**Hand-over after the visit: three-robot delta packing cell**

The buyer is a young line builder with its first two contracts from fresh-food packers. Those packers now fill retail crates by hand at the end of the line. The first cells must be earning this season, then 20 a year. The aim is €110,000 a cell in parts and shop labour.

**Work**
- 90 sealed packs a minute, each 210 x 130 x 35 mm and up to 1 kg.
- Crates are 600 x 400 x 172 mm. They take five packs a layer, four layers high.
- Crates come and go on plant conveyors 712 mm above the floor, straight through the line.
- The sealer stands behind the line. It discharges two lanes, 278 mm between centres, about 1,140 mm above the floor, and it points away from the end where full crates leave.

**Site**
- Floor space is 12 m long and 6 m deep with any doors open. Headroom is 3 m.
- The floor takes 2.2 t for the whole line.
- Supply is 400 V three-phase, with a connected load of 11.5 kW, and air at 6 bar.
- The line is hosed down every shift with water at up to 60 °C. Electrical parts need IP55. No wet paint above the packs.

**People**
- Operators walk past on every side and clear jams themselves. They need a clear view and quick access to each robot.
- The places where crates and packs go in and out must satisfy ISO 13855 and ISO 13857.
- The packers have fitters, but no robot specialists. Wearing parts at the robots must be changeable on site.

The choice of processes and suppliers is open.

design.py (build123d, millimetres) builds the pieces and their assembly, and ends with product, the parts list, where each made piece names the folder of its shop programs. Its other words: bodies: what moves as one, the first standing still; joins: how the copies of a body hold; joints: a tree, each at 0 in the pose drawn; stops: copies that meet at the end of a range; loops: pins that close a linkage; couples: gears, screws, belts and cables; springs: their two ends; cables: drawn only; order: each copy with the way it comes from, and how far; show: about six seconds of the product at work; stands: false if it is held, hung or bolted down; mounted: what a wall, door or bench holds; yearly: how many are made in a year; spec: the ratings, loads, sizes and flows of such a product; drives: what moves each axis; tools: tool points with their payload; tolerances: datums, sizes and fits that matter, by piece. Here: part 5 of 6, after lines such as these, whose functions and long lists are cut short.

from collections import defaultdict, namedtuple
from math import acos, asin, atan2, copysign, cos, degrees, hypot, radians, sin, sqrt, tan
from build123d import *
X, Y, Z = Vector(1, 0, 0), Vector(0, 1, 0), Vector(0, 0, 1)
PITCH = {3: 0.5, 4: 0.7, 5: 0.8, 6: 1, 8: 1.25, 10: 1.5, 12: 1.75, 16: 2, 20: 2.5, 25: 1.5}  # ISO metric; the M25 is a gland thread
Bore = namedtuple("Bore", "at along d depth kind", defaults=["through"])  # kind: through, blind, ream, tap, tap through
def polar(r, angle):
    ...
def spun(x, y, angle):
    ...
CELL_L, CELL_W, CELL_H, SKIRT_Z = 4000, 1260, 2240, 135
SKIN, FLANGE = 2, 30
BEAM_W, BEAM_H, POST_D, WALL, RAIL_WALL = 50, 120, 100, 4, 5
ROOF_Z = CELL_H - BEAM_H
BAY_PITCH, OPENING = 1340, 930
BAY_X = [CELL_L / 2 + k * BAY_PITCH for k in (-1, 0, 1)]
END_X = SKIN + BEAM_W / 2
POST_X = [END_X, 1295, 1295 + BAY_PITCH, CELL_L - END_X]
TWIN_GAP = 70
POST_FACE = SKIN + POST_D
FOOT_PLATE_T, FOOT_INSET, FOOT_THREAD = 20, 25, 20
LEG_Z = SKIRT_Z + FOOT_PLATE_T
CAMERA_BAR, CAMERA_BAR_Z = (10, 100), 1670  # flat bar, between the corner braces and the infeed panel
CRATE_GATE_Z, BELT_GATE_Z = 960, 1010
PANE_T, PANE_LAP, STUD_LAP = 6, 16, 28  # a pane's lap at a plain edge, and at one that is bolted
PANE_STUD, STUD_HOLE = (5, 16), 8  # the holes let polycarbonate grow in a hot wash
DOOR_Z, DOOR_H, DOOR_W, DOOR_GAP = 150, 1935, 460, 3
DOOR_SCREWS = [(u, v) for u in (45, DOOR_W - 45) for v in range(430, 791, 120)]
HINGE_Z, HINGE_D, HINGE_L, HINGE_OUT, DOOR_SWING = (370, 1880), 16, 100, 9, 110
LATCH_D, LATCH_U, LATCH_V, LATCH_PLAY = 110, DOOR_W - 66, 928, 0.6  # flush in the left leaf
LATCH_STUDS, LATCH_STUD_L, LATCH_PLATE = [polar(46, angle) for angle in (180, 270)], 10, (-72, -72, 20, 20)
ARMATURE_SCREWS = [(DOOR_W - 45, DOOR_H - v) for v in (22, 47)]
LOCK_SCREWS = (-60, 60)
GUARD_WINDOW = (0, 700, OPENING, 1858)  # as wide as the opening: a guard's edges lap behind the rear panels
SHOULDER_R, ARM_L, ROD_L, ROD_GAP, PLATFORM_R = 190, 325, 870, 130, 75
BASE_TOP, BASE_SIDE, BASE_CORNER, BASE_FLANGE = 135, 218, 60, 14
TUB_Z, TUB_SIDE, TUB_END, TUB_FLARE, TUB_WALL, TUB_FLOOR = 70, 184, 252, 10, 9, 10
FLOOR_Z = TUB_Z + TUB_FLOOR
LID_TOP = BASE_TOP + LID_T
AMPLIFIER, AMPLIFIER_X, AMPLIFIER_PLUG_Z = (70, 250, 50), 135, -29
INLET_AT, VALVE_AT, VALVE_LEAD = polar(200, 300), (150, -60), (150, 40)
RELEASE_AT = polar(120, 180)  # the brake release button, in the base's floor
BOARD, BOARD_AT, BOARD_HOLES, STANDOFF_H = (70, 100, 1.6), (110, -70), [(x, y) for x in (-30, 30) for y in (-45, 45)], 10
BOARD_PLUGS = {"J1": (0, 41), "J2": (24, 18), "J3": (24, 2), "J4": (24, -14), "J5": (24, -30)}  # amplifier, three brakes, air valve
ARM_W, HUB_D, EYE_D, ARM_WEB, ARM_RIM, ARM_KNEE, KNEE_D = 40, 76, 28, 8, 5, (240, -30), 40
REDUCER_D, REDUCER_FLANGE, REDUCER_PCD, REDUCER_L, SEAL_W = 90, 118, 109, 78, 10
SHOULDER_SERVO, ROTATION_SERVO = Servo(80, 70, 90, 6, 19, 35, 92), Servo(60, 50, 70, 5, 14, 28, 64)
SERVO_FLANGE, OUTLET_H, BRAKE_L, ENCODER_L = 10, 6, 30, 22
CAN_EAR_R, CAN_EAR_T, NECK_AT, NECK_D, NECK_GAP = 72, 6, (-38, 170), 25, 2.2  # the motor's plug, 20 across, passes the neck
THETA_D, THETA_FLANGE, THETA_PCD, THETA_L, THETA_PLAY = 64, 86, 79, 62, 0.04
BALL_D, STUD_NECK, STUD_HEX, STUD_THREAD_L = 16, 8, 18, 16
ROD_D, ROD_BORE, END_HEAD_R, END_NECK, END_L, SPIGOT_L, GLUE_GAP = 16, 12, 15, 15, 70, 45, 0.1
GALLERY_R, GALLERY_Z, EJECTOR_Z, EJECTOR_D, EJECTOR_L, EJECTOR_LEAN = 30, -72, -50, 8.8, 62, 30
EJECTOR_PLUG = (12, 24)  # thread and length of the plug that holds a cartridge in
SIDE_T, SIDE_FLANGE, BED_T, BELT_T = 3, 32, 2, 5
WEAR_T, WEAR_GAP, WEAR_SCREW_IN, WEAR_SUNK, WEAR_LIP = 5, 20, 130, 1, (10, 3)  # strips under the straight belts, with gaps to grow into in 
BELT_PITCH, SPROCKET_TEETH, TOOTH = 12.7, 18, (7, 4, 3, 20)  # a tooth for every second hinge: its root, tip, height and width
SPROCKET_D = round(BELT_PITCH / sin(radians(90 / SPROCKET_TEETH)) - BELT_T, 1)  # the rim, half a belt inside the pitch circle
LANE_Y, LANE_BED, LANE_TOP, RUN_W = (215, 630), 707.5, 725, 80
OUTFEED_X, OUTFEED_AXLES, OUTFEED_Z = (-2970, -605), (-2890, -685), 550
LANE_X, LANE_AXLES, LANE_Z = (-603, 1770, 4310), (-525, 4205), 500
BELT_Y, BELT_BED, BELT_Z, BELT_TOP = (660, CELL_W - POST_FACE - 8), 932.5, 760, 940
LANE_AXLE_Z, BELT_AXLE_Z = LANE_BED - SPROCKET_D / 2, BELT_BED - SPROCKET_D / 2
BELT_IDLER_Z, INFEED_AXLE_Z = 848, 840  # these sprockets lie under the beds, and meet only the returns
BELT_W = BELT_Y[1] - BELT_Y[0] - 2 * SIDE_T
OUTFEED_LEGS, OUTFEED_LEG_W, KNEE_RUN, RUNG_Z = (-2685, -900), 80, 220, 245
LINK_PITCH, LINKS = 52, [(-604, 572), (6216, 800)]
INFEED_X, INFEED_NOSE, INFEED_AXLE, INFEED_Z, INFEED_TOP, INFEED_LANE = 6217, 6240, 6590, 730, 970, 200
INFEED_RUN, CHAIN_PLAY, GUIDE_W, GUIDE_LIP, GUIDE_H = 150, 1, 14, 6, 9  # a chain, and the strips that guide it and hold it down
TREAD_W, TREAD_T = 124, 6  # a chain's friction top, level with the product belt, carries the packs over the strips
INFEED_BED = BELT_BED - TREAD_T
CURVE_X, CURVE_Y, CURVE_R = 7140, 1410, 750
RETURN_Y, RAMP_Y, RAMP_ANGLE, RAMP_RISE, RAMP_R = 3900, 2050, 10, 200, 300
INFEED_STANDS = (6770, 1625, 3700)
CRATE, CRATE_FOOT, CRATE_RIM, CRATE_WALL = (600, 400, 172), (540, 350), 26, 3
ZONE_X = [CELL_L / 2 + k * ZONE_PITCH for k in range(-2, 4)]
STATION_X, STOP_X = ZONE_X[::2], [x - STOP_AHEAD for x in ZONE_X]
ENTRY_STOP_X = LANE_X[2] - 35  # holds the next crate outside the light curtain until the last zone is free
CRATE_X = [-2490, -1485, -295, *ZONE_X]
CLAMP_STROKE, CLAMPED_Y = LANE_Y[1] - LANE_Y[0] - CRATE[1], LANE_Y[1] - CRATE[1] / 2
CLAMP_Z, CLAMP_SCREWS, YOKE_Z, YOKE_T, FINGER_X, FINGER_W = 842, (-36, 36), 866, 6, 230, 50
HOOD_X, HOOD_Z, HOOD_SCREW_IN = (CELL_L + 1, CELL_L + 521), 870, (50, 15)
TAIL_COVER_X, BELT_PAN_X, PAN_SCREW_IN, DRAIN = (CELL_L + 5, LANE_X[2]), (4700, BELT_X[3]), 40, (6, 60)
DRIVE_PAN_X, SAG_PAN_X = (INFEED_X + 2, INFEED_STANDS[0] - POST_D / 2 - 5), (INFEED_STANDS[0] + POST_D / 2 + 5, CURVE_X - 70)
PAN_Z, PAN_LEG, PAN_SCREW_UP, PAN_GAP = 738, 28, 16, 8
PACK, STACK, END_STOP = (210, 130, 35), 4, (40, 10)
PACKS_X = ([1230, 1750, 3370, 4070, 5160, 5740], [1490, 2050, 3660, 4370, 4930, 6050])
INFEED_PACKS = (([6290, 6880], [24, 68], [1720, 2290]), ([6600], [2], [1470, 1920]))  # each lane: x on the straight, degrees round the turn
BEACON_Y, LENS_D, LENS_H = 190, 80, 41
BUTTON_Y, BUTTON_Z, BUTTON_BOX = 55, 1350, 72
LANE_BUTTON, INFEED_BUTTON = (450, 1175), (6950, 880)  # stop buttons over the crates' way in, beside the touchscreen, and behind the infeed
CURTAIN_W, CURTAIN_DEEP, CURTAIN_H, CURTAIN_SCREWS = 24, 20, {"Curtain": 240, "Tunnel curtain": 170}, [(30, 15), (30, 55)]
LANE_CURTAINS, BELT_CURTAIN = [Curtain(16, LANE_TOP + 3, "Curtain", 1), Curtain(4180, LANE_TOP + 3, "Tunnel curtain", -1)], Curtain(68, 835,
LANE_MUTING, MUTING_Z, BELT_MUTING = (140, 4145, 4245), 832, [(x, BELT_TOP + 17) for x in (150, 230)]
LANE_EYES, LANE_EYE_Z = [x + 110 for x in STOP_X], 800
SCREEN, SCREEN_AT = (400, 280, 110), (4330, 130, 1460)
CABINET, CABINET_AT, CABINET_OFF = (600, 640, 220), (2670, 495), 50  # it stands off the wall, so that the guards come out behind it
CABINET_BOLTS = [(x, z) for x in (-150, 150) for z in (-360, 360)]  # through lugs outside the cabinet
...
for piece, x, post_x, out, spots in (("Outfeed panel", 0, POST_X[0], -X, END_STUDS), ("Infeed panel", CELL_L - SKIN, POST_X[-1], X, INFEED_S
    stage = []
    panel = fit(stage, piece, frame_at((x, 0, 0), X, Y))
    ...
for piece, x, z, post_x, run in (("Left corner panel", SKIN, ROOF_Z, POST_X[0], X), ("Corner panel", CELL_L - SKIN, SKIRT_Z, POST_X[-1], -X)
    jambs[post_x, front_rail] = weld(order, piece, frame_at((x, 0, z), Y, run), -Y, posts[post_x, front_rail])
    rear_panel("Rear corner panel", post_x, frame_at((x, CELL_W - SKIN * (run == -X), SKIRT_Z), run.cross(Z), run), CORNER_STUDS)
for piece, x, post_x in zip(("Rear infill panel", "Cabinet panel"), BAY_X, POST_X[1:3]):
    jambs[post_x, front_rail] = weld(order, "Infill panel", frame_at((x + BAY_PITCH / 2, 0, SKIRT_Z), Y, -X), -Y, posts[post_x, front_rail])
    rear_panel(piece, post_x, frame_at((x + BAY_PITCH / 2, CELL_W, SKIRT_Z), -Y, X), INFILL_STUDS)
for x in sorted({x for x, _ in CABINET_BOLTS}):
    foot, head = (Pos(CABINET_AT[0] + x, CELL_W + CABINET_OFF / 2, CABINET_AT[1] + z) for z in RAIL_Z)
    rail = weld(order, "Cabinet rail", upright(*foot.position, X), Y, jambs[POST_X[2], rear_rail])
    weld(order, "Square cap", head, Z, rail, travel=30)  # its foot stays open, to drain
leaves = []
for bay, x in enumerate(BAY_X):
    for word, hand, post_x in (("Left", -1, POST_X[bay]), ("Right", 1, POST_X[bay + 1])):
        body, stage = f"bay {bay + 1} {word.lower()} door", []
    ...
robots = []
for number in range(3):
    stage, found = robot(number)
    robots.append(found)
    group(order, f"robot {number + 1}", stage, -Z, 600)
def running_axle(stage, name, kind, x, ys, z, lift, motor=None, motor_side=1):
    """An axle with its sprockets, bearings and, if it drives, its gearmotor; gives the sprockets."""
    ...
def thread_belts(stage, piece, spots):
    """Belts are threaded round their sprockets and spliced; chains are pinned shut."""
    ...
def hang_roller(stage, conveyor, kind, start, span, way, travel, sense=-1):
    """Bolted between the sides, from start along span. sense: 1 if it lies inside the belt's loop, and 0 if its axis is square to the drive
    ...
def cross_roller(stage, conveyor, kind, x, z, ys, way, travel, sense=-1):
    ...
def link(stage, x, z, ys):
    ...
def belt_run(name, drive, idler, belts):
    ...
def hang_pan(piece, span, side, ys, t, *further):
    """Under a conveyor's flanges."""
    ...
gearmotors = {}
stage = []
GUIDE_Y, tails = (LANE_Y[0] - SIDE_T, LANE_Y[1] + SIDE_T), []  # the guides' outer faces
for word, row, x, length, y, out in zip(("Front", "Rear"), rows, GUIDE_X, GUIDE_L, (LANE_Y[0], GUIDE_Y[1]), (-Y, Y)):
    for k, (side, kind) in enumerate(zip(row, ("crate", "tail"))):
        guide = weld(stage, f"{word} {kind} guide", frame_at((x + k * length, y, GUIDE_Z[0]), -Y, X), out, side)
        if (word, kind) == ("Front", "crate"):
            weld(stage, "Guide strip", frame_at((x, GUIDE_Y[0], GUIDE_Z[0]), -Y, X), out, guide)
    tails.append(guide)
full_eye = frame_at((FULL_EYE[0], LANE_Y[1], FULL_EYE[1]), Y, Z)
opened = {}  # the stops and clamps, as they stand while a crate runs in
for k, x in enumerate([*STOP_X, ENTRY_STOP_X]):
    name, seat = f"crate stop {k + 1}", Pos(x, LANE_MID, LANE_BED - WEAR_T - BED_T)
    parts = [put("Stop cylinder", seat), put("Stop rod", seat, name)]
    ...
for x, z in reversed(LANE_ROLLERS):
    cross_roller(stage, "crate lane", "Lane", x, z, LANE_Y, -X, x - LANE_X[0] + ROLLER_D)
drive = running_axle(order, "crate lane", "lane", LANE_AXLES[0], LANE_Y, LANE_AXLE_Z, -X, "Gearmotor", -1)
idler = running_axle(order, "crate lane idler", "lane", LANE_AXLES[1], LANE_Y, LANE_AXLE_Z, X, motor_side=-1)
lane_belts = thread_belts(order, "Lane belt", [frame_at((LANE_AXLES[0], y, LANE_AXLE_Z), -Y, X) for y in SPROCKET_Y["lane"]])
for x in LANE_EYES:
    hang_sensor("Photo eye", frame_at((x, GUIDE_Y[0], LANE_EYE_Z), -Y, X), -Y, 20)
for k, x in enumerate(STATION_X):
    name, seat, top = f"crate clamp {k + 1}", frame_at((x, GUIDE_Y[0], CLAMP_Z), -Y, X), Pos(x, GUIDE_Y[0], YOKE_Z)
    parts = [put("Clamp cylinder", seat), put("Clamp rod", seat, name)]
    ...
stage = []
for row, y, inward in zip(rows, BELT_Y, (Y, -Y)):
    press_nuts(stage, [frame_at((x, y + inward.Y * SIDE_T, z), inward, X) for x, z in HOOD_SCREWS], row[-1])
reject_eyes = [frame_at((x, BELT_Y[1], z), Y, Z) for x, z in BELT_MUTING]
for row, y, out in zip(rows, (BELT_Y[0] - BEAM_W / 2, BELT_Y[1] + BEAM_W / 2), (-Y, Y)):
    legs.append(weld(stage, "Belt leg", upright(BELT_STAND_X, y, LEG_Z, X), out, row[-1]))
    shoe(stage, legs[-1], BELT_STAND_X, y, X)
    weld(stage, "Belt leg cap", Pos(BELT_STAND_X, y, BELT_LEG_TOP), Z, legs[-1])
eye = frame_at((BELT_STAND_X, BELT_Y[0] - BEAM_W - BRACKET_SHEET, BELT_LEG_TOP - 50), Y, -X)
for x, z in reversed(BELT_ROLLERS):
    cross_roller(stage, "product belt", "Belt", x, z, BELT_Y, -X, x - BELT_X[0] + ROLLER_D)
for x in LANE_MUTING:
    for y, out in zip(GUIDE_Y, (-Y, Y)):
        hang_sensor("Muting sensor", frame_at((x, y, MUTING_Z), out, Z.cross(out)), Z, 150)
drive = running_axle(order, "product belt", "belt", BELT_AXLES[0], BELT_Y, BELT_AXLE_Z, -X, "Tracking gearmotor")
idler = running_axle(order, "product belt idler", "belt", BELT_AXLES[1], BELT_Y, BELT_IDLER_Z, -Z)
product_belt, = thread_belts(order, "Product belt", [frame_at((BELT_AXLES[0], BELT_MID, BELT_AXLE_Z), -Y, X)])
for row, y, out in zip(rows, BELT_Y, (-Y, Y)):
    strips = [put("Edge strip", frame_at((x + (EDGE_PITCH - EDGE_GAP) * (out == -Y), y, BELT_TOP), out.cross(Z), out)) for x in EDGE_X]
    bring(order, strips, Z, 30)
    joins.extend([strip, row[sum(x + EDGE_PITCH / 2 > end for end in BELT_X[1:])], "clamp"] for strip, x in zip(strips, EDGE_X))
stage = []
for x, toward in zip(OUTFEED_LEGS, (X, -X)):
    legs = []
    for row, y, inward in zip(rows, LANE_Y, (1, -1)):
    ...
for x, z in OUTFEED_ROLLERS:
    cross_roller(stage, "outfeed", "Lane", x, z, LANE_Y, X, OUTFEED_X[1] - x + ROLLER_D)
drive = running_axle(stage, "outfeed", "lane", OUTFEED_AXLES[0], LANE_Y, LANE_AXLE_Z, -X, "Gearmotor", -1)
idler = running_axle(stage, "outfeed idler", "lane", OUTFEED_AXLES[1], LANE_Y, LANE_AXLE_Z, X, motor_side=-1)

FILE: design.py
outfeed_belts = thread_belts(stage, "Outfeed belt", [frame_at((OUTFEED_AXLES[0], y, LANE_AXLE_Z), -Y, X) for y in SPROCKET_Y["lane"]])
belt_run("outfeed", drive, idler, outfeed_belts)
group(order, "outfeed", stage, -X, 300)
link(order, *LINKS[0], LANE_Y)

# curved infeed
stage = []
lower, upper = Pos(CURVE_X, CURVE_Y, 0), Pos(CURVE_X, RETURN_Y, RAMP_RISE)
RETURN_SIDES = (RETURN_Y + INNER_R, RETURN_Y + CURVE_R)
ramp_bed = fit(stage, "Ramp bed", lower * frame_at((INNER_R + SIDE_T, 0, INFEED_BED), X, Y))
guides, beds = [], []
for radius in GUIDE_R.values():
    seat = lower * frame_at((radius, 0, INFEED_BED), X, Y)
    guides.append(("Ramp guide", seat, Z.rotate(Axis.X, RAMP_ANGLE / 2), [[seat * frame_at(at, up, Z) for at, up in RAMP_SCREWS if (up == Y) == level] for level in (True, False)]))
for place, ref, way in ((lower * Pos(0, 0, INFEED_BED - BED_T), lower, -Y), (upper * Pos(0, 0, INFEED_BED) * DOWN, upper * Rot(0, 0, 90), Y)):
    seat = ref * Pos(0, 0, INFEED_BED)
    beds.append(weld(stage, "Turn bed", place, way, ramp_bed))
    guides += [(piece, seat, Z, [[seat * Pos(*polar(radius, angle)) for angle in CURVE_SCREWS]]) for piece, radius in GUIDE_R.items()]
walls = {}
for word, x, out in (("outer", CURVE_R - SIDE_T, X), ("inner", INNER_R, -X)):
    walls["ramp", word] = weld(stage, "Ramp side", lower * frame_at((x, 0, INFEED_Z), X, Y), out, ramp_bed)
    for level, ref, turn_bed in zip(("Lower", "Upper"), (lower, upper), beds):
        walls[level, word] = weld(stage, f"{level} {word} turn", ref * Pos(0, 0, INFEED_Z), -Z, turn_bed, walls["ramp", word], travel=260)
for word, radius in zip(("Outer", "Inner"), RAIL_R):
    weld(stage, "Ramp rail", lower * frame_at((radius - SKIN / 2, 0, INFEED_BED), X, Y), Z, ramp_bed)
    weld(stage, f"{word} rail", lower * Pos(0, 0, INFEED_BED), Z, beds[0])
    weld(stage, f"{word} rail", upper * Pos(0, 0, INFEED_TOP) * DOWN, Z, beds[1])
for level, rise, start, run in (("Lower", 0, (INFEED_STANDS[0], BELT_Y[0]), Y), ("ramp", 0, (CURVE_X + INNER_R, INFEED_STANDS[1]), X),
                                ("ramp", RAMP_RISE, (CURVE_X + INNER_R, INFEED_STANDS[2]), X), ("Upper", RAMP_RISE, (INFEED_STANDS[0], RETURN_SIDES[0]), Y)):
    start, wide = Vector(*start) + run * SIDE_T, run.cross(Z)
    bearer = weld(stage, "Infeed bearer", frame_at(start + Z * (INFEED_Z + rise), Z, run), -Z, walls[level, "outer"], walls[level, "inner"])
    legs = []
    for along in (10 + BEAM_W / 2, BELT_W - 10 - BEAM_W / 2):
        spot = start + run * along
        legs.append(weld(stage, "Tall leg" if rise else "Infeed leg", upright(spot.X, spot.Y, LEG_Z, wide), -Z, bearer))
        shoe(stage, legs[-1], spot.X, spot.Y, wide)
    weld(stage, "Infeed rung", frame_at(start + run * (10 + BEAM_W) + Z * RUNG_Z, Z, run), wide, *legs)
feet(stage)
# The nuts under the ramp's slots are only run up, on threadlocker, so that its guides can slide
for piece, seat, way, rows in guides:
    fit(stage, piece, seat, way, 50)
    for spots in rows:
        fasten(stage, "Countersunk screw", 5, 20, [spot * Pos(0, 0, GUIDE_H) for spot in spots])
        nut_down(stage, [spot * DOWN for spot in spots], BED_T)
for ref in (lower, upper * Rot(0, 0, 90)):
    seat = ref * Pos(0, 0, RETURN_Z)
    fit(stage, "Return track", seat, -Z, 90)
    for hole in RETURN_HOLES:
        fasten(stage, "Bolt", 8, 16, [seat * frame_at(hole.at - hole.along * SIDE_T, -hole.along, Z)])
for along, z in ramp_rollers():
    hang_roller(stage, "infeed", "Belt", (CURVE_X + CURVE_R - SIDE_T, CURVE_Y + along, z), -X, -Z, 130, 0)
infeed_button = frame_at((INFEED_BUTTON[0], BELT_Y[1], INFEED_BUTTON[1]), Y, -X)
bring(stage, [put("Stop box", infeed_button), put("Stop button", infeed_button * Pos(0, 0, BUTTON_DEPTH))], Y, 30)
fasten(stage, "Cap screw", 4, 20, [infeed_button * Pos(0, y, 12) for y in BUTTON_SCREWS], travel=70)
fasten(stage, "Nut", 4, 0, [infeed_button * Pos(0, y, -SIDE_T) * DOWN for y in BUTTON_SCREWS])
drive = running_axle(stage, "infeed", "belt", INFEED_AXLE, BELT_Y, INFEED_AXLE_Z, -Z, "Gearmotor")
for ys, rise in ((BELT_Y, 0), (RETURN_SIDES, RAMP_RISE)):
    cross_roller(stage, "infeed", "Nose", INFEED_NOSE, INFEED_NOSE_AT[1] + rise, ys, Z, 60, 1)
for spot, way in zip(INFEED_SNUBS, (-Z, (X * 2 - Z).normalized())):
    cross_roller(stage, "infeed", "Belt", *spot, BELT_Y, way, 420)
cross_roller(stage, "infeed", "Belt", TAIL_ROLLER[0], TAIL_ROLLER[1] + RAMP_RISE, RETURN_SIDES, -Z, 130, 1)
chains = [thread_belts(stage, f"{word} chain", [lower])[0] for word in ("Outer", "Inner")]
belt_run("infeed", drive, [], chains)
group(order, "infeed", stage, X, 300)
link(order, *LINKS[1], BELT_Y)

# guards of the nips, and the packs' tunnel
hang_pan("Tail cover", TAIL_COVER_X, LANE_SIDES[-1], LANE_Y, SIDE_T)
hang_pan("Belt pan", BELT_PAN_X, BELT_SIDES[-1], BELT_Y, SKIN, X * -600, Y * 600)
for level, end, ys, rise in (("lower", "Drive pan", BELT_Y, 0), ("upper", "Nose pan", RETURN_SIDES, RAMP_RISE)):
    for piece, span in ((end, DRIVE_PAN_X), ("Sag pan", SAG_PAN_X)):
        stage, rows = [], [[frame_at((x, y, PAN_Z + PAN_SCREW_UP + rise), out, X) for x in pan_screws(span)] for y, out in zip(ys, (-Y, Y))]
        pan = fit(stage, piece, Pos(span[0], sum(ys) / 2, PAN_Z + rise))
        for spots in rows:
            press_nuts(stage, [spot * Pos(0, 0, -SIDE_T - SKIN) * DOWN for spot in spots], pan)
        group(order, f"{level} {piece.lower()}", stage, -Z, 180)
        for spots in rows:
            fasten(order, "Button screw", 5, 10, spots)
fit(order, "Belt tunnel", Pos(HOOD_X[0], BELT_MID, BELT_GATE_Z + SKIN) * DOWN, Z, 100)
for y, out in zip(BELT_Y, (-Y, Y)):
    fasten(order, "Button screw", 5, 10, [frame_at((x, y + out.Y * SKIN, z), out, X) for x, z in HOOD_SCREWS])

# ---------------------------------------------------------------- end windows and controls
for piece, spots, x, out in zip(("End pane", "Infeed pane"), end_studs, (-PANE_T, CELL_L), (-X, X)):
    bring(order, [put(piece, frame_at((x, 0, 0), X, Y))], out, PANE_STUD[1] + 2, Z * -10)
    nut_down(order, spots, PANE_T)
beacon, button = Pos(POST_X[2], BEACON_Y, CELL_H), frame_at((0, BUTTON_Y, BUTTON_Z), -X, -Y)
for seat, depth, tube in ((beacon, BEAM_H, members[POST_X[2]]), (button, SKIN + BEAM_W, posts[END_X, front_rail])):
    for spot in (seat, seat * Pos(0, 0, -depth) * DOWN):
        fit(order, "Grommet", spot, heading(spot, Z), 15, press=tube)
bring(order, [put("Beacon base", beacon), *[put(f"{colour} lens", beacon * Pos(0, 0, BEACON_NECK + k * LENS_H)) for k, colour in enumerate(("Blue", "Green", "Amber", "Red"))]], Z, 30)
fasten(order, "Button screw", 4, 16, [beacon * Pos(0, y, 10) for y in BEACON_SCREWS])
lane_button = frame_at((CELL_L, *LANE_BUTTON), X, Z)
for seat in (button, lane_button):
    bring(order, [put("Stop box", seat), put("Stop button", seat * Pos(0, 0, BUTTON_DEPTH))], heading(seat, Z), 30)
    fasten(order, "Cap screw", 4, 20, [seat * Pos(0, y, 12) for y in BUTTON_SCREWS], travel=70)
screen = frame_at((SCREEN_AT[0], SCREEN_AT[1] + SCREEN[2], SCREEN_AT[2]), -Y, X)
front = screen * Pos(0, 0, SCREEN[2])
bring(order, [put("Touchscreen case", screen), put("Touchscreen bezel", front * Pos(*BEZEL_AT)), put("Touchscreen glass", front * Pos(*BEZEL_AT)),
              put("Start button", front * Pos(-95, -85)), put("Halt button", front * Pos(-15, -85))], -Y, 30)
fasten(order, "Button screw", 6, 16, [screen * Pos(x, z, -BRACKET_SHEET) * DOWN for x, z in SCREEN_SCREWS])
regulator = frame_at((POST_X[1] - BEAM_W / 2, *REGULATOR_AT), -X, -Y)
fit(order, "Air regulator", regulator, Z, 180)
fasten(order, "Cap screw", 4, 12, [regulator * Pos(x, 0, 6) for x in REGULATOR_SCREWS])
air_unit = frame_at((AIR_UNIT_AT[0], CELL_W, AIR_UNIT_AT[1]), Y, -X)
fit(order, "Air unit", air_unit, Y, 30)
fasten(order, "Button screw", 6, 16, [air_unit * Pos(0, y, 4) for y in AIR_UNIT_SCREWS])
fasten(order, "Nut", 6, 0, [air_unit * Pos(0, y, -SKIN) * DOWN for y in AIR_UNIT_SCREWS])
camera = frame_at((CELL_L - SKIN - CAMERA_BAR[0], CAMERA_Y, CAMERA_BAR_Z), -X, -Y)
fit(order, "Camera", camera, -X, 100)
fasten(order, "Cap screw", 4, 14, [camera * Pos(x, 0, 6) for x in CAMERA_SCREWS], travel=100)
locks = [Pos(x, FLANGE, ROOF_Z) for x in BAY_X]
for lock in locks:
    fit(order, "Guard lock", lock, -Y, 80)
    fasten(order, "Cap screw", 5, 80, [lock * Pos(x, BEAM_W - 12 - FLANGE, -LOCK_H) * DOWN for x in LOCK_SCREWS])

# ---------------------------------------------------------------- the work
BELT_FACE = BELT_BED + BELT_T


def lay(stage, piece, place, *on):
    return fit(stage, piece, place, Z, PACK[2] + 1 if stage is order else CRATE[2] + 10, rests=on)


for k, x in enumerate(CRATE_X):
    stage, spot = [], Pos(x, CLAMPED_Y if x in STATION_X else LANE_MID, LANE_BED + BELT_T)
    crate = lay(stage, "Crate", spot, *(outfeed_belts if k < 2 else lane_belts))
    slots = [spot * Pos(dx, 65, CRATE_WALL) * Rot(0, 0, 90) for dx in (-150, 0, 150)] + [spot * Pos(dx, -107, CRATE_WALL) for dx in (-112, 112)]
    for nest in slots[:(5, 5, 5, 5, 5, 2, 2, 0, 0)[k]]:
        lay(stage, "Pack stack" if k < 3 else "Pack", nest, crate)
    for end in (-1, 1):
        lay(stage, "Bale arm", spot * Pos(end * (CRATE[0] / 2 - 55), 0, CRATE[2]), crate)
    group(order, f"crate {k + 1}", stage, *((X, LANE_X[2] + CRATE[0] - x) if x in ZONE_X else (Z, CRATE[2]) if k < 2 else (-X, CRATE[0] / 2)))
    if x in ZONE_X:
        order[-1]["aside"] = opened
for xs, y in zip(PACKS_X, SPROCKET_Y["belt"]):
    for x in xs:
        lay(order, "Pack", Pos(x, y, BELT_FACE), product_belt)
for chain, radius, (xs, turns, ys) in zip(chains, LANE_R, INFEED_PACKS):
    for x in xs:
        lay(order, "Pack", Pos(x, CURVE_Y - radius, BELT_FACE), chain)
    for turn in turns:
        lay(order, "Pack", lower * Rot(0, 0, turn) * Pos(0, -radius, BELT_FACE), chain)
    for y in ys:
        slope = RAMP_ANGLE * (y > RAMP_Y)
        lay(order, "Pack", Pos(CURVE_X + radius, y, INFEED_BED - BED_T / 2 + (y - RAMP_Y) * tan(radians(slope))) * Rot(slope, 0, 0) * Rot(0, 0, 90) * Pos(0, 0, BED_T / 2 + BELT_T + TREAD_T), chain)
for number in (0, 2):
    fit(order, "Pack", robots[number].tip * Rot(0, 0, 90) * Pos(0, 0, -PACK[2]), -Z, 30, f"R{number + 1} tool")

# ---------------------------------------------------------------- rear guards, doors and cabinet
for x in BAY_X:
    stage, ref = [], frame_at((x - OPENING / 2, CELL_W + SKIN, DOOR_Z), -Y, X)
    guard = fit(stage, "Rear guard", ref)
    spots = clinch(stage, [ref * Pos(u, v) * DOWN for u, v in GUARD_STUDS], guard)
    fit(stage, "Rear pane", ref * Pos(0, 0, -PANE_T), Y, 20)
    nut_down(stage, spots, PANE_T)
    group(order, f"rear guard at {x:.0f}", stage, Y, CABINET_OFF)
    nut_down(order, [ref * Pos(u, v, -PANE_T * (v > GUARD_WINDOW[1])) * DOWN for u, v in GUARD_FIXINGS], 0)
for bay, hand, body, stage, ref, spots, pins, sockets, pivot in leaves:
    inside = ref * Pos(0, 0, SKIN)
    outside = lambda u, v: frame_at(point(ref, hand * u, v, 0), -Y, X)
    if hand < 0:
        fit(stage, "Latch", outside(LATCH_U, LATCH_V), -Y, 30, body)
        nut_down(stage, [outside(LATCH_U, LATCH_V) * Pos(x, y) * DOWN for x, y in LATCH_STUDS], 2 * SKIN, body)
    fit(stage, "Door pane", inside * Pos(hand * DOOR_PANE_U, 0), Y, 40, body)
    fit(stage, "Slot pane", inside * Pos(hand * DOOR_W / 2, 0), Y, 40, body)
    nut_down(stage, spots, PANE_T, body)
    fasten(stage, "Button screw", 5, 16, [ref * Pos(hand * u, v) * DOWN for u, v in DOOR_SCREWS], body)
    fasten(stage, "Nut", 5, 0, [inside * Pos(hand * u, v, PANE_T) for u, v in DOOR_SCREWS], body)
    fit(stage, "Armature block", outside(ARMATURE_SCREWS[0][0], DOOR_H - 42), -Y, 20, body)
    armature = fit(stage, "Lock armature", inside * Pos(hand * ARMATURE_SCREWS[0][0], DOOR_H - 42), Y, 40, body)
    fasten(stage, "Cap screw", 5, 20, [inside * Pos(hand * u, v, ARMATURE_SEAT) for u, v in ARMATURE_SCREWS], body, travel=45)
    group(order, body, stage, Z, 32)
    order[-1]["turn"] = {"at": xyz(pivot), "axis": xyz(Z * hand), "angle": 90}  # it is hung open
    hinge(body, "frame", body, pivot, Z * hand, (0, DOOR_SWING), lifts_off=True, **({"after": {body.replace("left", "right"): 90}} if hand < 0 else {}))
    stops.extend([{"joint": body, "at": 0, "between": [armature, f"Guard lock-{bay + 1}"]}, {"joint": body, "at": DOOR_SWING, "between": [sockets[0], pins[0]]}])
cabinet = frame_at((CABINET_AT[0], CELL_W + CABINET_OFF, CABINET_AT[1]), Y, -X)
fit(order, "Cabinet", cabinet, Y, 40)
fasten(order, "Bolt", 8, 14, [cabinet * Pos(x, z, LUG[1]) for x, z in CABINET_BOLTS] + [cabinet * Pos(*EARTH_BOLT)])
fit(order, "Mounting plate", cabinet * Pos(0, 0, GEAR_Z - GEAR_PLATE[2]), Y, CABINET[2])
fasten(order, "Button screw", 5, 10, [cabinet * Pos(x, y, GEAR_Z) for x, y in PLATE_SCREWS])
for name, seat in VENTS.items():
    fit(order, name, cabinet * seat, heading(cabinet * seat, Z), 60)
    fasten(order, "Button screw", 4, 10, [cabinet * seat * Pos(*hole.at[:2], -CABINET_WALL) * DOWN for hole in VENT_HOLES])
for name, (spots, _) in GEAR.items():
    bring(order, [put(name, cabinet * Pos(x, y, GEAR_Z)) for x, y in spots], Y, CABINET[2])
    fasten(order, "Cap screw", 4, 10, [cabinet * Pos(x, y, GEAR_Z + GEAR_FOOT) for x, y in gear_screws(name)])
fit(order, "Cabinet door", cabinet * Pos(0, 0, CABINET[2]), Y, 40)
fasten(order, "Button screw", 6, 12, [cabinet * Pos(x, y, CABINET[2] + SKIN) for x, y in CABINET_DOOR_SCREWS])
plug = frame_at((CABINET_AT[0] - FOOT_ENTRIES[0], CELL_W + 600, PLUG_R), Y, X)
fit(order, "Mains plug", plug)


# ================================================================ cables and hoses
def run(d, finish, *corners, ref=HOME, then=()):
    """A lead that is fast to the frame, with bends of three diameters; then: (body, point, direction) further on."""
    corners = [point(ref, *Vector(c)) for c in corners]
    ways = [(b - a).normalized() for a, b in zip(corners, corners[1:])]
    way = [("frame", corners[0], ways[0])]
    for corner, before, after in zip(corners[1:], ways, ways[1:]):
        back = 3.1 * d * tan(radians(before.get_angle(after) / 2))
        way += [("frame", corner - before * back, before), ("frame", corner + after * back, after)]
    way += [("frame", corners[-1], ways[-1]), *then]
    cables.append({"d": d, "finish": finish, "through": [[body, xyz(p), xyz(along.normalized())] for body, p, along in way]})


# Leads and hoses are tied to the frame, the arm and the rod every 300 or less; the ties are left out
POWER, SIGNAL, AIR, EARTH = "dark grey rubber", "grey rubber", "#9db8d8 rubber", "#9acd32 rubber"
GAP_Z, REAR_Y, DUCT_X, FRONT_Y = (DOOR_Z + DOOR_H + ROOF_Z) / 2, CELL_W + 9, POST_X[2] + TWIN_GAP / 2, POST_FACE + 8


def face_of(name, side, along=0, depth=ENTRY_Z, copy=0):
    """A terminal on a side of the cabinet's gear."""
    (x, y), (w, h, _) = GEAR[name][0][copy], GEAR[name][1]
    return Vector(x + side.X * w / 2 + along * abs(side.Y), y + side.Y * h / 2 + along * abs(side.X), depth)


def from_top(entry, z):
    """From the terminal rail out of the cabinet's roof, and up the rear wall, between the guards, to this height."""
    start = point(cabinet, TOP_ENTRIES[entry], face_of("Terminal rail", Y).Y, ENTRY_Z)
    x = max(start.X, BAY_X[1] + OPENING / 2 + STUD_LAP + 15)
    return [start, start + Z * 120, (x, REAR_Y, start.Z + 230), (x, REAR_Y, z)]


def from_foot(entry, y, z, aside=0):
    """From the gear over this entry, under the rear skirt, and up to y and z inside the frame."""
    start = point(cabinet, FOOT_ENTRIES[entry], face_of("Inverter", -Y).Y if entry < 5 else face_of("Controller", -Y).Y, ENTRY_Z)
    return [start, (start.X, start.Y, SKIRT_Z - 50), (start.X + aside, y, SKIRT_Z - 50), (start.X + aside, y, z)]


def in_at(x, z):
    """Along the rear rail at the height z, and down to the gap over the guards."""
    return [(x, REAR_Y, z)] + [(x, REAR_Y, GAP_Z)] * (z != GAP_Z)


# inside the cabinet
start = face_of("Isolator", -X)
mains = point(cabinet, FOOT_ENTRIES[0], start.Y, start.Z)
run(15, POWER, point(cabinet, *start), mains, (mains.X, mains.Y, plug.position.Z), plug.position)


def jumper(d, finish, start, name, side, copy=0):
    """Straight from a terminal to the facing side of other gear."""
    run(d, finish, start, start + side * side.dot(face_of(name, side, copy=copy) - start), ref=cabinet)


FEEDER, BRANCH = 13, 8  # leads of 4 mm2 behind the 25 A breaker, and of 1.5 mm2 behind the 10 A one
jumper(FEEDER, POWER, face_of("Isolator", -Y, -26), "Power supply", Y)
jumper(FEEDER, POWER, face_of("Isolator", -Y, 15), "Contactor", Y)
jumper(FEEDER, POWER, face_of("Contactor", X), "Contactor", -X, 1)
jumper(FEEDER, POWER, face_of("Inverter breaker", Y), "Contactor", -Y, 1)
start, end = face_of("Contactor", Y, -18, 40, 1), face_of("Terminal rail", -X, depth=40)
run(FEEDER, POWER, start, (start.X, end.Y, end.Z), end, ref=cabinet)
jumper(BRANCH, POWER, face_of("Inverter breaker", X), "Inverter", -X)
jumper(6, SIGNAL, face_of("Safety relay", -Y, 15, 95), "Inverter", Y)  # safe torque off, in two channels
for k in range(3):
    jumper(BRANCH, POWER, face_of("Inverter", X, depth=100, copy=k), "Inverter", -X, k + 1)
    jumper(6, SIGNAL, face_of("Inverter", X, 50, 100, k), "Inverter", -X, k + 1)
jumper(6, SIGNAL, face_of("Contactor", Y, 22, 90, 1), "Safety relay", -Y)  # each contactor's coil and mirror contact
start, end = face_of("Contactor", Y, 23, 102), face_of("Safety relay", -X, -50, 102)
run(6, SIGNAL, start, (start.X, end.Y, end.Z), end, ref=cabinet)
jumper(8, SIGNAL, face_of("Safety relay", X), "Controller", -X)
for d, finish, start, end in ((BRANCH, POWER, face_of("Safety relay", -Y, -10, 118), face_of("Power supply", Y, 25, 118)),
                              *[(5, SIGNAL, face_of("Inverter", Y, depth=40, copy=k), face_of("Controller", -Y, 60 * k - 90, 40)) for k in range(4)]):
    lead = Y * copysign(40, end.Y - start.Y)
    run(d, finish, start, start + lead, end - lead, end, ref=cabinet)
for name in ("Safety relay", "Controller"):
    start = face_of(name, Y)
    run(8, SIGNAL, start, (start.X, face_of("Terminal rail", -Y).Y, start.Z), ref=cabinet)
start, end = face_of("Power supply", Y, -25, 125), point(VENTS["Filter fan"], 0.5 - VENT / 2, 0, -30)
run(4, SIGNAL, start, start + Y * 20, (end.X, start.Y + 20, end.Z), end, ref=cabinet)
start, inside, outside = face_of("Terminal rail", -X, 8, 65), *(point(EARTH_SEAT, 0, 0, k * EARTH_L) for k in (-1, 1))
run(5, EARTH, start, start - X * 50, (inside.X, start.Y, inside.Z), inside, ref=cabinet)
run(5, EARTH, outside, (outside.X, EARTH_BOLT[1], outside.Z), (*EARTH_BOLT, outside.Z), (*EARTH_BOLT, 5.3), ref=cabinet)
run(5, EARTH, face_of("Terminal rail", -X, -8, 85), (DOOR_STUD[0], 240, 85), (*DOOR_STUD, 130), (*DOOR_STUD, CABINET[2] - EARTH_L), ref=cabinet)

# guard locks and stop button in one loop; beacon, camera and touchscreen
lock_y, lock_z = FLANGE + 30, ROOF_Z - 10
run(6, SIGNAL, *from_top(0, 2150), *in_at(2900, 2150), (2900, 1140, GAP_Z), (DUCT_X, 1140, GAP_Z), (DUCT_X, FRONT_Y, lock_z), (BAY_X[2] + 30, FRONT_Y, lock_z), (BAY_X[2] + 30, lock_y, lock_z))
for a, b in zip(BAY_X[1:], BAY_X):
    run(6, SIGNAL, (a - 30, lock_y, lock_z - 10), (a - 30, FRONT_Y, lock_z - 10), (b + 30, FRONT_Y, lock_z - 10), (b + 30, lock_y, lock_z - 10))
run(6, SIGNAL, (BAY_X[0] - 30, lock_y, lock_z), (BAY_X[0] - 30, FRONT_Y, lock_z), (75, FRONT_Y, lock_z), (75, BUTTON_Y, lock_z - 150), (75, BUTTON_Y, BUTTON_Z), point(button, 0, 0, 15))
run(6, SIGNAL, *from_top(1, 2165), *in_at(2920, 2165), (2920, 1130, GAP_Z), (DUCT_X + 10, 1130, GAP_Z), (DUCT_X + 10, BEACON_Y, GAP_Z - 8), (POST_X[2], BEACON_Y, GAP_Z - 8), point(beacon, 0, 0, 25))
lens = point(camera, 0, 45, 46)
run(6, SIGNAL, *from_top(2, 2180), *in_at(3760, 2180), (3760, lens.Y, GAP_Z), (lens.X, lens.Y, GAP_Z), lens)
socket = point(screen, -170, 90, 0)
run(6, SIGNAL, *from_top(3, 2195), (CELL_L + 14, REAR_Y, 2195), (CELL_L + 14, REAR_Y, BRACKET_ROOT[0]), (CELL_L + 14, socket.Y + 35, BRACKET_ROOT[0]), (socket.X, socket.Y + 35, socket.Z), socket)

# conveyors
for entry, name, y, z, aside in ((1, "infeed", 1135, 690, 0), (2, "product belt", 1085, 690, -20), (3, "crate lane", LANE_Y[1] + 12, 520, 0), (4, "outfeed", LANE_Y[1] + 12, 540, 0)):
    gland = gearmotors[name][1].position
    below = gland - Z * 100 if y > BELT_Y[0] else gland - Z * 40
    run(10, POWER, *from_foot(entry, y, z, aside), (gland.X, y, z), (gland.X, y, below.Z), below, gland)
pulse = point(gearmotors["product belt"][0], *PULSE_PLUG)
run(5, SIGNAL, *from_foot(7, 1110, 700), (pulse.X - 40, 1110, 700), (pulse.X - 40, pulse.Y, 700), pulse - X * 40, pulse)
lamp = point(eye, 12, EYE_SCREWS[1], BRACKET_SHEET + 16)
run(5, SIGNAL, *from_foot(5, 1110, 700, 30), (lamp.X - 50, 1110, 700), (lamp.X - 50, lamp.Y, 700), lamp - X * 50, lamp)
stop_z, stop_foot = LANE_BED - 100, LANE_BED - WEAR_T - BED_T - 110
run(5, SIGNAL, *from_foot(6, LANE_MID, stop_z), (STOP_X[4] - 26, LANE_MID, stop_z))
for a, b in zip(STOP_X, [*STOP_X[1:], ENTRY_STOP_X]):
    for d, finish, y in ((5, SIGNAL, LANE_MID + 20), (8, AIR, LANE_MID - 20)):
        run(d, finish, (a + 26, y, stop_z), (b - 26, y, stop_z))
port = point(regulator, 34, -15, 20)
run(8, AIR, port, port - Y * 30, (port.X, port.Y - 30, 2040), (port.X, 1200, 1900), (port.X, 1200, 420), (port.X, LANE_MID, 420), (STOP_X[2], LANE_MID, 420), (STOP_X[2], LANE_MID, stop_foot))

# crate eyes and side clamps, on the stops' bus and air
eye_y, under_z = LANE_Y[0] - 30, LANE_Z - 60


def from_stop(x, side=-1):
    """Out of a stop's side, and down between the belts."""
    return [(x, LANE_MID + side * 40, stop_z), (x, LANE_MID + side * 70, stop_z), (x, LANE_MID + side * 70, under_z)]


run(5, SIGNAL, *from_stop(STOP_X[4]), (LANE_EYES[4], eye_y, under_z), (LANE_EYES[4], eye_y, LANE_EYE_Z - 30))
for a, b in zip(LANE_EYES, LANE_EYES[1:]):
    run(5, SIGNAL, (a + 12, eye_y, LANE_EYE_Z), (b - 12, eye_y, LANE_EYE_Z))
for x, stop in zip(STATION_X, STOP_X[::2]):
    for d, finish, off in ((5, SIGNAL, -12), (8, AIR, 12)):
        run(d, finish, *from_stop(stop + off), (x + off, eye_y - 12, under_z), (x + off, eye_y - 12, CLAMP_Z - CLAMP_BODY[1] / 2))
end = point(full_eye, -12, 20, SIDE_T + 24)
run(5, SIGNAL, *from_stop(STOP_X[0], 1), (end.X, end.Y, under_z), end)

# light curtains and the two further stop buttons, in the safety relay's second loop; the dump valve on its output
curtain_y = [y + side * CURTAIN_DEEP / 2 for y, side in zip((*GUIDE_Y, *BELT_Y), (-1, 1, -1, 1))]


def loop_at(a, b, z):
    run(5, SIGNAL, a, (*a[:2], z), (*b[:2], z), b)


(out_x, foot, *_), (in_x, *_), (belt_x, belt_z, *_) = *LANE_CURTAINS, BELT_CURTAIN
clear_x = belt_x + 20  # where leads pass down inside the first bearers
run(5, SIGNAL, *from_foot(8, curtain_y[1], 700), (in_x, curtain_y[1], 700), (in_x, curtain_y[1], foot))
loop_at((in_x - 7, curtain_y[1], foot), (out_x + 7, curtain_y[1], foot), 708)
run(5, SIGNAL, (out_x, curtain_y[1], foot), (out_x, curtain_y[1] + 10, 680), (clear_x, curtain_y[1] + 10, 600), (clear_x, curtain_y[1] + 10, under_z + 20), (clear_x, curtain_y[0], under_z + 20),
    (clear_x, curtain_y[0], 600), (out_x, curtain_y[0], 680), (out_x, curtain_y[0], foot))
run(5, SIGNAL, (out_x + CURTAIN_W / 2, curtain_y[2], belt_z - 25), (belt_x - 6, curtain_y[2], belt_z - 25), (belt_x - 6, curtain_y[2], belt_z))
loop_at((belt_x + 6, curtain_y[2], belt_z), (belt_x - 6, curtain_y[3], belt_z), 730)
top, box = Vector(in_x, curtain_y[1], foot + CURTAIN_H["Tunnel curtain"]), point(lane_button, 0, -BUTTON_BOX / 2, 30)
loop_at(tuple(top), (in_x, curtain_y[0], top.Z), top.Z + 20)
run(5, SIGNAL, top + Y * 6, top + Vector(0, 6, 60), (box.X, top.Y, top.Z + 60), (box.X, top.Y, box.Z), box)

# each muting sensor has a lead of its own to a muting input of its curtain's receiver
for x, receiver in zip(LANE_MUTING, (out_x, in_x, in_x)):
    side = copysign(1, x - receiver)
    run(5, SIGNAL, (x - side * 10, curtain_y[1] - 4, MUTING_Z - 12), (receiver + side * CURTAIN_W / 2, curtain_y[1] - 4, MUTING_Z - 12))
    if receiver == in_x:
        loop_at((x, curtain_y[0], MUTING_Z + 28), (in_x + side * 7, top.Y, top.Z), top.Z + 20)
    else:
        run(5, SIGNAL, (x, curtain_y[0], MUTING_Z - 28), (x, curtain_y[0], under_z + 20), (x, curtain_y[1] + 10, under_z + 20), (x, curtain_y[1] + 10, 580),
            (out_x - 7, curtain_y[1], 660), (out_x - 7, curtain_y[1], foot))
for k, window in enumerate(reject_eyes):
    start = point(window, 10, 0, SIDE_T + 8)
    run(5, SIGNAL, start, start + Z * (25 + 10 * k), (belt_x + CURTAIN_W / 2, start.Y, start.Z + 25 + 10 * k))
start, box = Vector(in_x + 7, curtain_y[1], foot), point(infeed_button, 0, -BUTTON_BOX / 2, 30)
run(5, SIGNAL, start, (start.X, start.Y, 710), (start.X, BELT_Y[1] - 2, 710), (start.X + 200, BELT_Y[1] - 4, 670), (box.X - 80, BELT_Y[1] - 6, 670), (box.X, box.Y, 670), box)
coil, start = point(air_unit, 16, 68, 90), from_top(7, 0)[0]
run(5, SIGNAL, start, (start.X, start.Y, coil.Z - 60), (start.X, coil.Y, coil.Z), coil)
outlet, inlet = point(air_unit, 0, 100, 38), point(regulator, *AIR_INLET.at)
run(12, AIR, outlet, (outlet.X, outlet.Y, GAP_Z), (1080, outlet.Y, GAP_Z), (1080, inlet.Y, GAP_Z), (1080, inlet.Y, 2010), (inlet.X, inlet.Y, 2010), inlet)

# robots
LEAD_Z = LID_TOP + AMPLIFIER_PLUG_Z
HOSE_LOOP, HOSE_BEND = 55, 25
CABLE_DROP = 120  # a robot's cable comes down to the gap so far before it turns in, and passes level under the rail's edge
PLUG_X, LOOM_Z = AMPLIFIER_X - AMPLIFIER[0] / 2 - 4, BASE_TOP - 11

for number, (tag, ref, _, face, arm, wrist) in enumerate(robots):
    inlet, lane = point(ref, *INLET_AT, LID_TOP + 20), (2200, GAP_Z, GAP_Z)[number]
    drop = in_at(inlet.X + CABLE_DROP, lane) * (lane != GAP_Z)
    run(14, POWER, *from_top((5, 6, 4)[number], lane), *drop, *in_at(inlet.X, GAP_Z), (inlet.X, 1170, GAP_Z), (inlet.X, 1000, inlet.Z + 55), inlet + Z * 55, inlet)

    # from the amplifier's plugs to the inlet, the three shoulders, the rotation motor, the brake board and the release button; each has 200 of slack, and is plugged in as the lid goes on
    under = ref * Rot(0, 0, COVER_TURN)
    plugs = [[(PLUG_X, y, LEAD_Z), (PLUG_X - 35, y, LEAD_Z)] for y in AMPLIFIER_PLUGS]
    down_at = lambda x, y, z, turn=0: [(*spun(x, y, turn - COVER_TURN), height) for height in (LEAD_Z, z)]
    neck_x, neck_y, socket_z = SHOULDER_R + NECK_AT[0], NECK_AT[1], (SHOULDER_SERVO.side / 2 + OUTLET_H) * sqrt(2) + NECK_AT[0]
    run(10, POWER, *plugs[3], (-70, AMPLIFIER_PLUGS[3], LEAD_Z), *down_at(*INLET_AT, LID_TOP + 18), ref=under)
    for turn, lead in zip(ARMS, (plugs[0], [*plugs[5], (PLUG_X - 35, neck_y, LEAD_Z)], plugs[4])):
        run(9, POWER, *lead, *down_at(neck_x, neck_y - 4, socket_z, turn), ref=under)
    run(7, POWER, *plugs[2], *down_at(0, ROTATION_SERVO.side / 2 + 4, FLOOR_Z + THETA_L + 16), ref=under)
    board = {name: Vector(BOARD_AT[0] + x, BOARD_AT[1] + y, FLOOR_Z + STANDOFF_H + BOARD[2]) for name, (x, y) in BOARD_PLUGS.items()}
    run(6, SIGNAL, *plugs[1], *down_at(*board["J1"]), ref=under)
    run(4, SIGNAL, *plugs[6], *down_at(*RELEASE_AT, TUB_Z + 24), ref=under)

    # from the brake board to the brakes and the air valve
    up_from = lambda name: [board[name], (board[name].X, board[name].Y, LOOM_Z)]
    for name, turn, by in zip(("J2", "J3", "J4"), ARMS, ([], [(0, -75, LOOM_Z), (-170, -30, LOOM_Z)], [])):
        run(4, SIGNAL, *up_from(name), *by, *[(*spun(neck_x, neck_y + 6, turn), z) for z in (LOOM_Z, socket_z)], ref=ref)
    low, high = LOOM_Z - 12, LID_TOP + 22
    run(6, SIGNAL, board["J5"], (board["J5"].X, board["J5"].Y, low), (160, -70, low), (*VALVE_LEAD, low), (*VALVE_LEAD, high), (VALVE_AT[0], VALVE_AT[1] + 62, high), ref=ref)

    # air: from the regulator to the valve, then along the first arm and its rod to the head
    port, valve = point(regulator, 34, 35, 18 + 20 * number), point(ref, *VALVE_AT, LID_TOP + 24)
    front, back = port.Y - 45 - 10 * number, 1125 + 10 * number
    along = [(port.X + 150, front, ROOF_Z - 8), (port.X + 280, back, ROOF_Z - 8), (valve.X + 40, back, ROOF_Z - 8)] if number else [(valve.X + 40, front, ROOF_Z - 8)]
    run(8, AIR, port, (port.X, front, port.Z), (port.X, front, ROOF_Z - 8), *along, (*along[-1][:2], valve.Z + 35), valve + Z * 35, valve)
    elbow, across_arm = point(arm, ARM_L, 0, 0), heading(arm, Z)
    rod_way = (wrist - elbow).normalized()
    beside = elbow - across_arm * (ROD_GAP / 2) + across_arm.cross(rod_way).normalized() * (ROD_D / 2 + 5)
    mouth, lean = point(face * HEAD_INLET, 0, 0, FITTING_L), heading(HEAD_INLET, Z)
    level = mouth + (lean + Y) * (HOSE_BEND * tan(radians(45 - EJECTOR_LEAN / 2)))
    off_rod = across_arm.cross(rod_way).normalized()
    coil = frame_at(beside + rod_way * (ROD_L - 250) + off_rod * HOSE_LOOP, rod_way.cross(off_rod), rod_way)  # three loose turns pay out 580; a whole turn of the head takes 410
    outlet = Vector(VALVE_AT[0], VALVE_AT[1] - 32, LID_TOP + 12)
    run(8, AIR, outlet, outlet - Y * 35, (BASE_SIDE + 12, outlet.Y - 35, outlet.Z), (BASE_SIDE + 12, outlet.Y - 35, 90), ref=ref, then=[
        (f"{tag} shoulder 1 arm", point(arm, 20, 0, -ARM_W / 2 - 40), heading(arm, Vector(1, 0, 1))),
        (f"{tag} shoulder 1 arm", point(arm, 110, -10, -ARM_W / 2 - 5), heading(arm, X)),
        (f"{tag} shoulder 1 arm", point(arm, 170, -18, -ARM_W / 2 - 5), heading(arm, X)),
        (f"{tag} forearm 1 rod a", beside + rod_way * 220, rod_way),
        *[(f"{tag} forearm 1 rod a", point(coil * Rot(0, 0, a), 0, -HOSE_LOOP, a / 36), heading(coil * Rot(0, 0, a), X)) for a in range(0, 3 * 360 + 1, 90)],
        (f"{tag} forearm 1 rod a", beside + rod_way * (ROD_L - 130) + off_rod * 12 - across_arm * 40, rod_way - across_arm / 2),
        (f"{tag} platform", level + Vector(90, 40, 35), -Z),
        (f"{tag} platform", level + Vector(55, 45, 0), -X),
        (f"{tag} tool", level, -Y), (f"{tag} tool", mouth, -lean), (f"{tag} tool", point(face * HEAD_INLET, 0, 0, 8), -lean)])


# ================================================================ the list of pieces
pieces = {}
STEEL, ALLOY = "stainless steel 304", "aluminium 6061-T6"


def made(material, finish, *names, **more):
    pieces.update({name: {"folder": name.lower().replace(" ", "_"), "material": material, "finish": finish, **more} for name in names})


def bought(what, finish, parts, **more):
    """parts: the unit's pieces with their grams."""
    pieces.update({name: {"bought": what, "finish": finish, **({"grams": grams} if grams else {}), **more} for name, grams in parts.items()})


made("aluminium A356", "#d4d5d6 PTFE plastic", "Base", threads=tapped(BASE_TOP_HOLES + BASE_FOOT_HOLES))
made(ALLOY, "black anodised", "Amplifier cover", threads=tapped(COVER_HOLES))
made("aluminium 5052-H32", "#d4d5d6 PTFE plastic", "Lid", threads=tapped(LID_HOLES))
made("PA12", "white plastic", "Tower")
made("PA12", "white plastic", "Vacuum head", threads=tapped([*PLUG_HOLES, INLET_HOLE]))
made("aluminium A356", "white PTFE plastic", "Motor can")
made("aluminium 5052-H32", "#3a3a3c anodised", "Tower cap")
made("acetal (POM)", "white plastic", "Ball cup", "Spring horseshoe", "Telescope slider")
made(ALLOY, "aluminium", "Drive bracket")
made(ALLOY, "aluminium", "Telescope shaft", threads=tapped(SHAFT_HOLES))
made(ALLOY, "#6f7782 anodised", "Upper arm", threads=tapped(ARM_HOLES))
made(ALLOY, "aluminium", "Platform", threads=tapped(PLATFORM_TOP_HOLES + PLATFORM_STUD_HOLES))
made(ALLOY, "#3a3a3c anodised", "Rod end")
made("stainless steel 303", "stainless steel", "Ball stud", threads=[{"male": True, "d": 8, "pitch": PITCH[8], "from": [0, 0, -STUD_RELIEF], "to": [0, 0, -STUD_THREAD_L]}])
made("stainless steel 303", "stainless steel", "Spring anchor", "Spindle", "Spindle spacer", "Head sleeve")
made(STEEL, "stainless steel", "Bearing retainer", "Rod spring", "Telescope tube")
made("phosphor bronze", "bronze", "Telescope bush")
made("FR4", "green plastic", "Brake board")
bought("flange planetary reducer 31:1, 200 N m, with preloaded output bearings and clamping hub", "steel", {"Reducer housing": 1900, "Reducer output": 1200, "Reducer input": 200})
bought("AC servo motor 400 V 750 W 3000 rpm with 24 V brake, batteryless multi-turn absolute encoder and flying leads", "black paint", {"Shoulder stator": 1700, "Shoulder rotor": 650, "Shoulder brake": 600, "Shoulder encoder": 120})
bought("planetary reducer 10:1, 35 N m, with clamping hub", "steel", {"Rotation housing": 750, "Rotation output": 450, "Rotation input": 100})
bought("AC servo motor 400 V 400 W 3000 rpm with batteryless multi-turn absolute encoder and flying lead", "black paint", {"Rotation stator": 800, "Rotation rotor": 280, "Rotation encoder": 120})
pieces["Reducer housing"]["threads"] = tapped(adapter_holes(SHOULDER_SERVO, REDUCER_L))
pieces["Reducer input"]["threads"] = tapped([clamp_hole(SHOULDER_SERVO, REDUCER_L)])
pieces["Rotation input"]["threads"] = tapped([clamp_hole(ROTATION_SERVO, THETA_L)])
pieces["Reducer output"]["threads"] = tapped(OUTPUT_HOLES)
pieces["Rotation housing"]["threads"] = tapped(adapter_holes(ROTATION_SERVO, THETA_L))
bought("radial shaft seal 63 x 90 x 10", "black rubber", {"Shaft seal": 30}, material="rubber FKM")
bought("roll-wrapped carbon fibre tube 16 x 12, cut to length", "#2a2a2c plastic", {"Rod": 97}, material="carbon fibre")
bought("stainless cardan joint DIN 808, 34 across", "stainless steel", {"Cardan fork": 110, "Cardan hex fork": 125, "Cardan cross": 35})
bought("sealed stainless ball bearing S6004-2RS, 20 x 42 x 12, food-grade grease", "stainless steel", {"Bearing inner": 25, "Bearing outer": 44})
bought("push-on bellows suction cup 42", "#b9d23c rubber", {"Suction cup": 18}, material="silicone")
bought("screw-in vacuum ejector cartridge M12 with O-rings, 6 bar", "white plastic", {"Ejector": 6},
       threads=[{"male": True, "d": EJECTOR_PLUG[0], "pitch": PITCH[EJECTOR_PLUG[0]], "from": [0, 0, PLUG_AT], "to": [0, 0, EJECTOR_L]}])
for name, grams in (("Lid seal", 6), ("Cover seal", 4), ("Tower seal", 1), ("Can seal", 2)):
    bought(f"silicone foam cord 3, cut and bonded into a ring for the {name.lower()}", "#c8c8c8 rubber", {name: grams}, material="foam")
bought("self-adhesive silicone foam washer 25 x 34 x 3", "#c8c8c8 rubber", {"Neck seal": 1}, material="foam")
bought("push-in fitting for 8 mm hose, long thread M12 with O-ring, 10 bar", "nickel", {"Air fitting": 32},
       threads=[{"male": True, "d": FITTING_THREAD[0], "pitch": PITCH[FITTING_THREAD[0]], "from": [0, 0, 0], "to": [0, 0, -FITTING_THREAD[1]]}])
bought("four-axis servo amplifier 3 x 400 V 4 kW, 3 A rated and 9 A peak an axis, with braking resistor, safe torque off, safe brake output and angled keyed plugs", "aluminium", {"Amplifier": 1500})
bought("keyed hybrid panel socket 3 x 400 V 16 A, 24 V and bus, M25", "nickel", {"Inlet socket": 70}, threads=[{"male": True, "d": 25, "pitch": PITCH[25], "from": [0, 0, 0], "to": [0, 0, -10]}])
bought("3/2 solenoid air valve 24 V 2 W", "grey plastic", {"Air valve": 90})
bought("sealed push button 24 V, M25", "stainless steel", {"Release button": 45}, threads=[{"male": True, "d": 25, "pitch": PITCH[25], "from": [0, 0, 0], "to": [0, 0, 16]}])
bought("push-in cable grommet, hole 12, cable 6", "black rubber", {"Grommet": 1}, material="rubber EPDM")
bought("hexagon standoff M3 x 10, male and female", "brass", {"Standoff": 2},
       threads=[{"male": True, "d": 3, "pitch": PITCH[3], "from": [0, 0, 0], "to": [0, 0, -6]}, {"male": False, "d": 3, "pitch": PITCH[3], "from": [0, 0, STANDOFF_H], "to": [0, 0, STANDOFF_H - 6]}])
made(STEEL, "stainless steel", *BARS)
for name, bar in BARS.items():
    if tapped(bar.holes):
        pieces[name]["threads"] = tapped(bar.holes)
made(STEEL, "stainless steel", "Camera bar", threads=tapped(CAMERA_BAR_HOLES))
made(STEEL, "stainless steel", "Foot plate", threads=tapped([foot_plate_hole(POST_D)]))
made(STEEL, "stainless steel", "Small foot plate", threads=tapped([foot_plate_hole(OUTFEED_LEG_W)]))
made(STEEL, "stainless steel", *[f"{length} {kind}" for length in PAD_RUN for kind in ("pad", "gusset")],
     "Outfeed panel", "Infeed panel", "Fascia", "Fascia rib", "Corner panel", "Left corner panel", "Rear corner panel", "Infill panel", "Rear infill panel", "Cabinet panel", "Left door", "Right door", "Rear guard", "Screen bracket",
     *[name.format(side) for side in ("front", "rear") for name in ("Outfeed {} side", "Lane {} head", "Lane {} tail", "Belt {} head", "Belt {} middle", "Belt {} tail")],
     "Front crate guide", "Rear crate guide", "Front tail guide", "Rear tail guide", "Latch plate", "Lift stop", "Link plate", "End stop", "Eye post", "Outfeed bed", "Outfeed nose", "Lane head bed", "Lane tail bed", "Belt head bed", "Belt middle bed", "Belt tail bed",
     "Lower outer turn", "Lower inner turn", "Upper outer turn", "Upper inner turn", "Outer rail", "Inner rail", "Turn bed", "Ramp bed", "Ramp side", "Ramp rail",
     "Lane drive axle", "Lane idler axle", "Belt drive axle", "Belt idler axle")
made(STEEL, "stainless steel", "Belt leg cap", "Outfeed leg cap", "Square cap", "Guide strip", "Sensor plate", "Clamp yoke", "Tunnel roof", "Belt tunnel", "Tail cover", "Belt pan", "Drive pan", "Sag pan", "Nose pan")
made("galvanised steel DX51D", "zinc steel", "Mounting plate", threads=tapped(GEAR_HOLES))
made("PC", "clear", "End pane", "Infeed pane", "Door pane", "Slot pane", "Rear pane")
made("stainless steel 430", "stainless steel", "Door handle")  # ferritic, for the latch's magnet
for kind, grams in (("Nose", (550, 850)), ("Belt", (1000, 850)), ("Lane", (850, 720))):
    bought("stainless conveyor roller {:g} x {:g} with sealed ball bearings, axle tapped M8".format(*ROLLERS[kind]), "stainless steel", dict(zip((f"{kind} roller", f"{kind} roller axle"), grams)))
    pieces[f"{kind} roller axle"]["threads"] = tapped(roller_threads(kind))
for name, radius in GUIDE_R.items():
    bought(f"UHMW-PE hold-down strip, T 26 x 9, cut and countersunk, laid to R{radius:g}", "#3a3a3c plastic", {name: round(0.24 * radius)}, material="HDPE")
bought("UHMW-PE hold-down strip, T 26 x 9, cut and countersunk, 2.5 m", "#3a3a3c plastic", {"Ramp guide": 380}, material="HDPE")
for kind, profile, grams in (("Outfeed", "L 90 x 8", 950), ("Lane", "L 90 x 8", 1040), ("Belt", "80 x 5", 780)):
    bought(f"UHMW-PE wear strip {profile}, cut to {wear_layout(kind)[0]:.0f}, bevelled and countersunk", "#3a3a3c plastic", {f"{kind} wear strip": grams}, material="HDPE")
bought("UHMW-PE clip-on edge profile for 3 mm sheet, cut to length", "#b4b6ba plastic", {"Edge strip": 55}, material="HDPE")
bought("UHMW-PE two-lane corner track, 90 degrees, with hold-down lips and M8 inserts", "#3a3a3c plastic", {"Return track": 6500}, material="HDPE", threads=tapped(RETURN_HOLES))
bought("self-clinching flush stud for stainless sheet, M5 x 18", "stainless steel", {"Clinch stud": 2.8}, material=STEEL,
       threads=[{"male": True, "d": PANE_STUD[0], "pitch": PITCH[PANE_STUD[0]], "from": [0, 0, 1], "to": [0, 0, PANE_STUD[1]]}])
bought("CLINCH M5", "stainless steel", {"Clinch nut": 0}, material="stainless steel 17-4PH")  # the hardened kind, for stainless sheet
bought("stainless flange nut DIN 6923 M5", "stainless steel", {"Flange nut": 1.8}, material=STEEL, threads=tapped([Bore((0, 0, 0), Z, PANE_STUD[0], FLANGE_NUT[1], "tap through")]))
bought("stainless levelling foot M20 with anchor holes", "stainless steel", {"Levelling foot": 1100}, material=STEEL,
       threads=[{"male": True, "d": FOOT_THREAD, "pitch": PITCH[FOOT_THREAD], "from": [0, 0, FOOT_STEM[0]], "to": [0, 0, FOOT_STEM[1]]}])
for word in ("Left", "Right"):
    bought(f"stainless weld-on lift-off hinge 100, {word.lower()} hand, with a 110 degree stop", "stainless steel", {f"{word} hinge pin": 120, f"{word} hinge socket": 90}, material=STEEL)
bought(f"flush door latch {LATCH_D} with a finger recess, two M5 studs and a magnet in its rim, 40 N", "#404044 plastic", {"Latch": 110},
       threads=[{"male": True, "d": PANE_STUD[0], "pitch": PITCH[PANE_STUD[0]], "from": xyz((x, y, -SKIN - 1)), "to": xyz((x, y, -SKIN - LATCH_STUD_L))} for x, y in LATCH_STUDS])
bought("backing block for the guard lock's armature, with M5 inserts", "white plastic", {"Armature block": 45}, threads=tapped(BLOCK_HOLES))
bought("floating armature for the guard lock, with the coded chip in its face", "nickel", {"Lock armature": 200})
bought("magnetic two-leaf guard lock 24 V, 500 N a leaf, coded, two channels", "dark grey plastic", {"Guard lock": 600})
bought(f"acetal sprocket, {SPROCKET_TEETH} teeth for every second hinge of a {BELT_PITCH} pitch belt, pitch circle {SPROCKET_D + BELT_T:g}, keyed bore 25", "white plastic", {"Sprocket": 650}, threads=tapped([SPROCKET_GRUB]))
bought("parallel key DIN 6885 A 8 x 7 x 50", "stainless steel", {"Key": 21}, material=STEEL)
bought("stainless oval flange bearing unit 005, bore 25", "stainless steel", {"Flange housing": 220, "Flange insert": 100})
pieces["Flange insert"]["threads"] = tapped([INSERT_GRUB])
bought("worm geared motor 400 V 0.37 kW 25:1 IP66, hollow shaft 25", "#bdbebf paint", {"Gearmotor": 11000, "Tracking gearmotor": 11400, "Hollow shaft": 1200})
pieces["Gearmotor"]["threads"] = pieces["Tracking gearmotor"]["threads"] = tapped(UNIT_HOLES)
for name, what, grams in (("Outfeed belt", "80 wide, 4.9 m", 1900), ("Lane belt", "80 wide, 9.9 m", 3900), ("Product belt", "478 wide, 13.1 m", 30500)):
    bought(f"modular acetal chain belt, 12.7 pitch, {what}", "#0b4a7a plastic", {name: grams})
for name, what, grams in (("Outer chain", "12.9 m", 14200), ("Inner chain", "11.2 m", 12300)):
    bought(f"side-flexing friction-top acetal conveyor chain with low hold-down edges, 12.7 pitch, 150 wide, 11 thick, least inside radius 255, {what}", "#0b4a7a plastic", {name: grams})
bought("stopper air cylinder 40 x 40 with 24 V valve and end switches", "aluminium", {"Stop cylinder": 900, "Stop rod": 500})
pieces["Stop cylinder"]["threads"] = tapped(STOP_BODY_HOLES)
bought("twin-rod air cylinder 12 x 20 with 24 V valve and end switches", "aluminium", {"Clamp cylinder": 300, "Clamp rod": 110})
pieces["Clamp cylinder"]["threads"], pieces["Clamp rod"]["threads"] = tapped(CLAMP_BODY_HOLES), tapped(CLAMP_PLATE_HOLES)
bought("retail crate 600 x 400", "#1e9e14 plastic", {"Crate": 1600}, prop=True)
bought("bale arm of a retail crate", "grey plastic", {"Bale arm": 80}, prop=True)
bought("sealed food tray", "#e6b9b4 plastic", {"Pack": 450}, prop=True)
bought("four sealed food trays", "#e6b9b4 plastic", {"Pack stack": 1800}, prop=True)
for name, finish, grams in (("Beacon base", "white", 300), ("Blue lens", "#1020d0", 70), ("Green lens", "#30c030", 70), ("Amber lens", "#f0e020", 70), ("Red lens", "#e03028", 70)):
    bought("four-tier LED beacon 24 V 6 W", f"{finish} plastic", {name: grams})
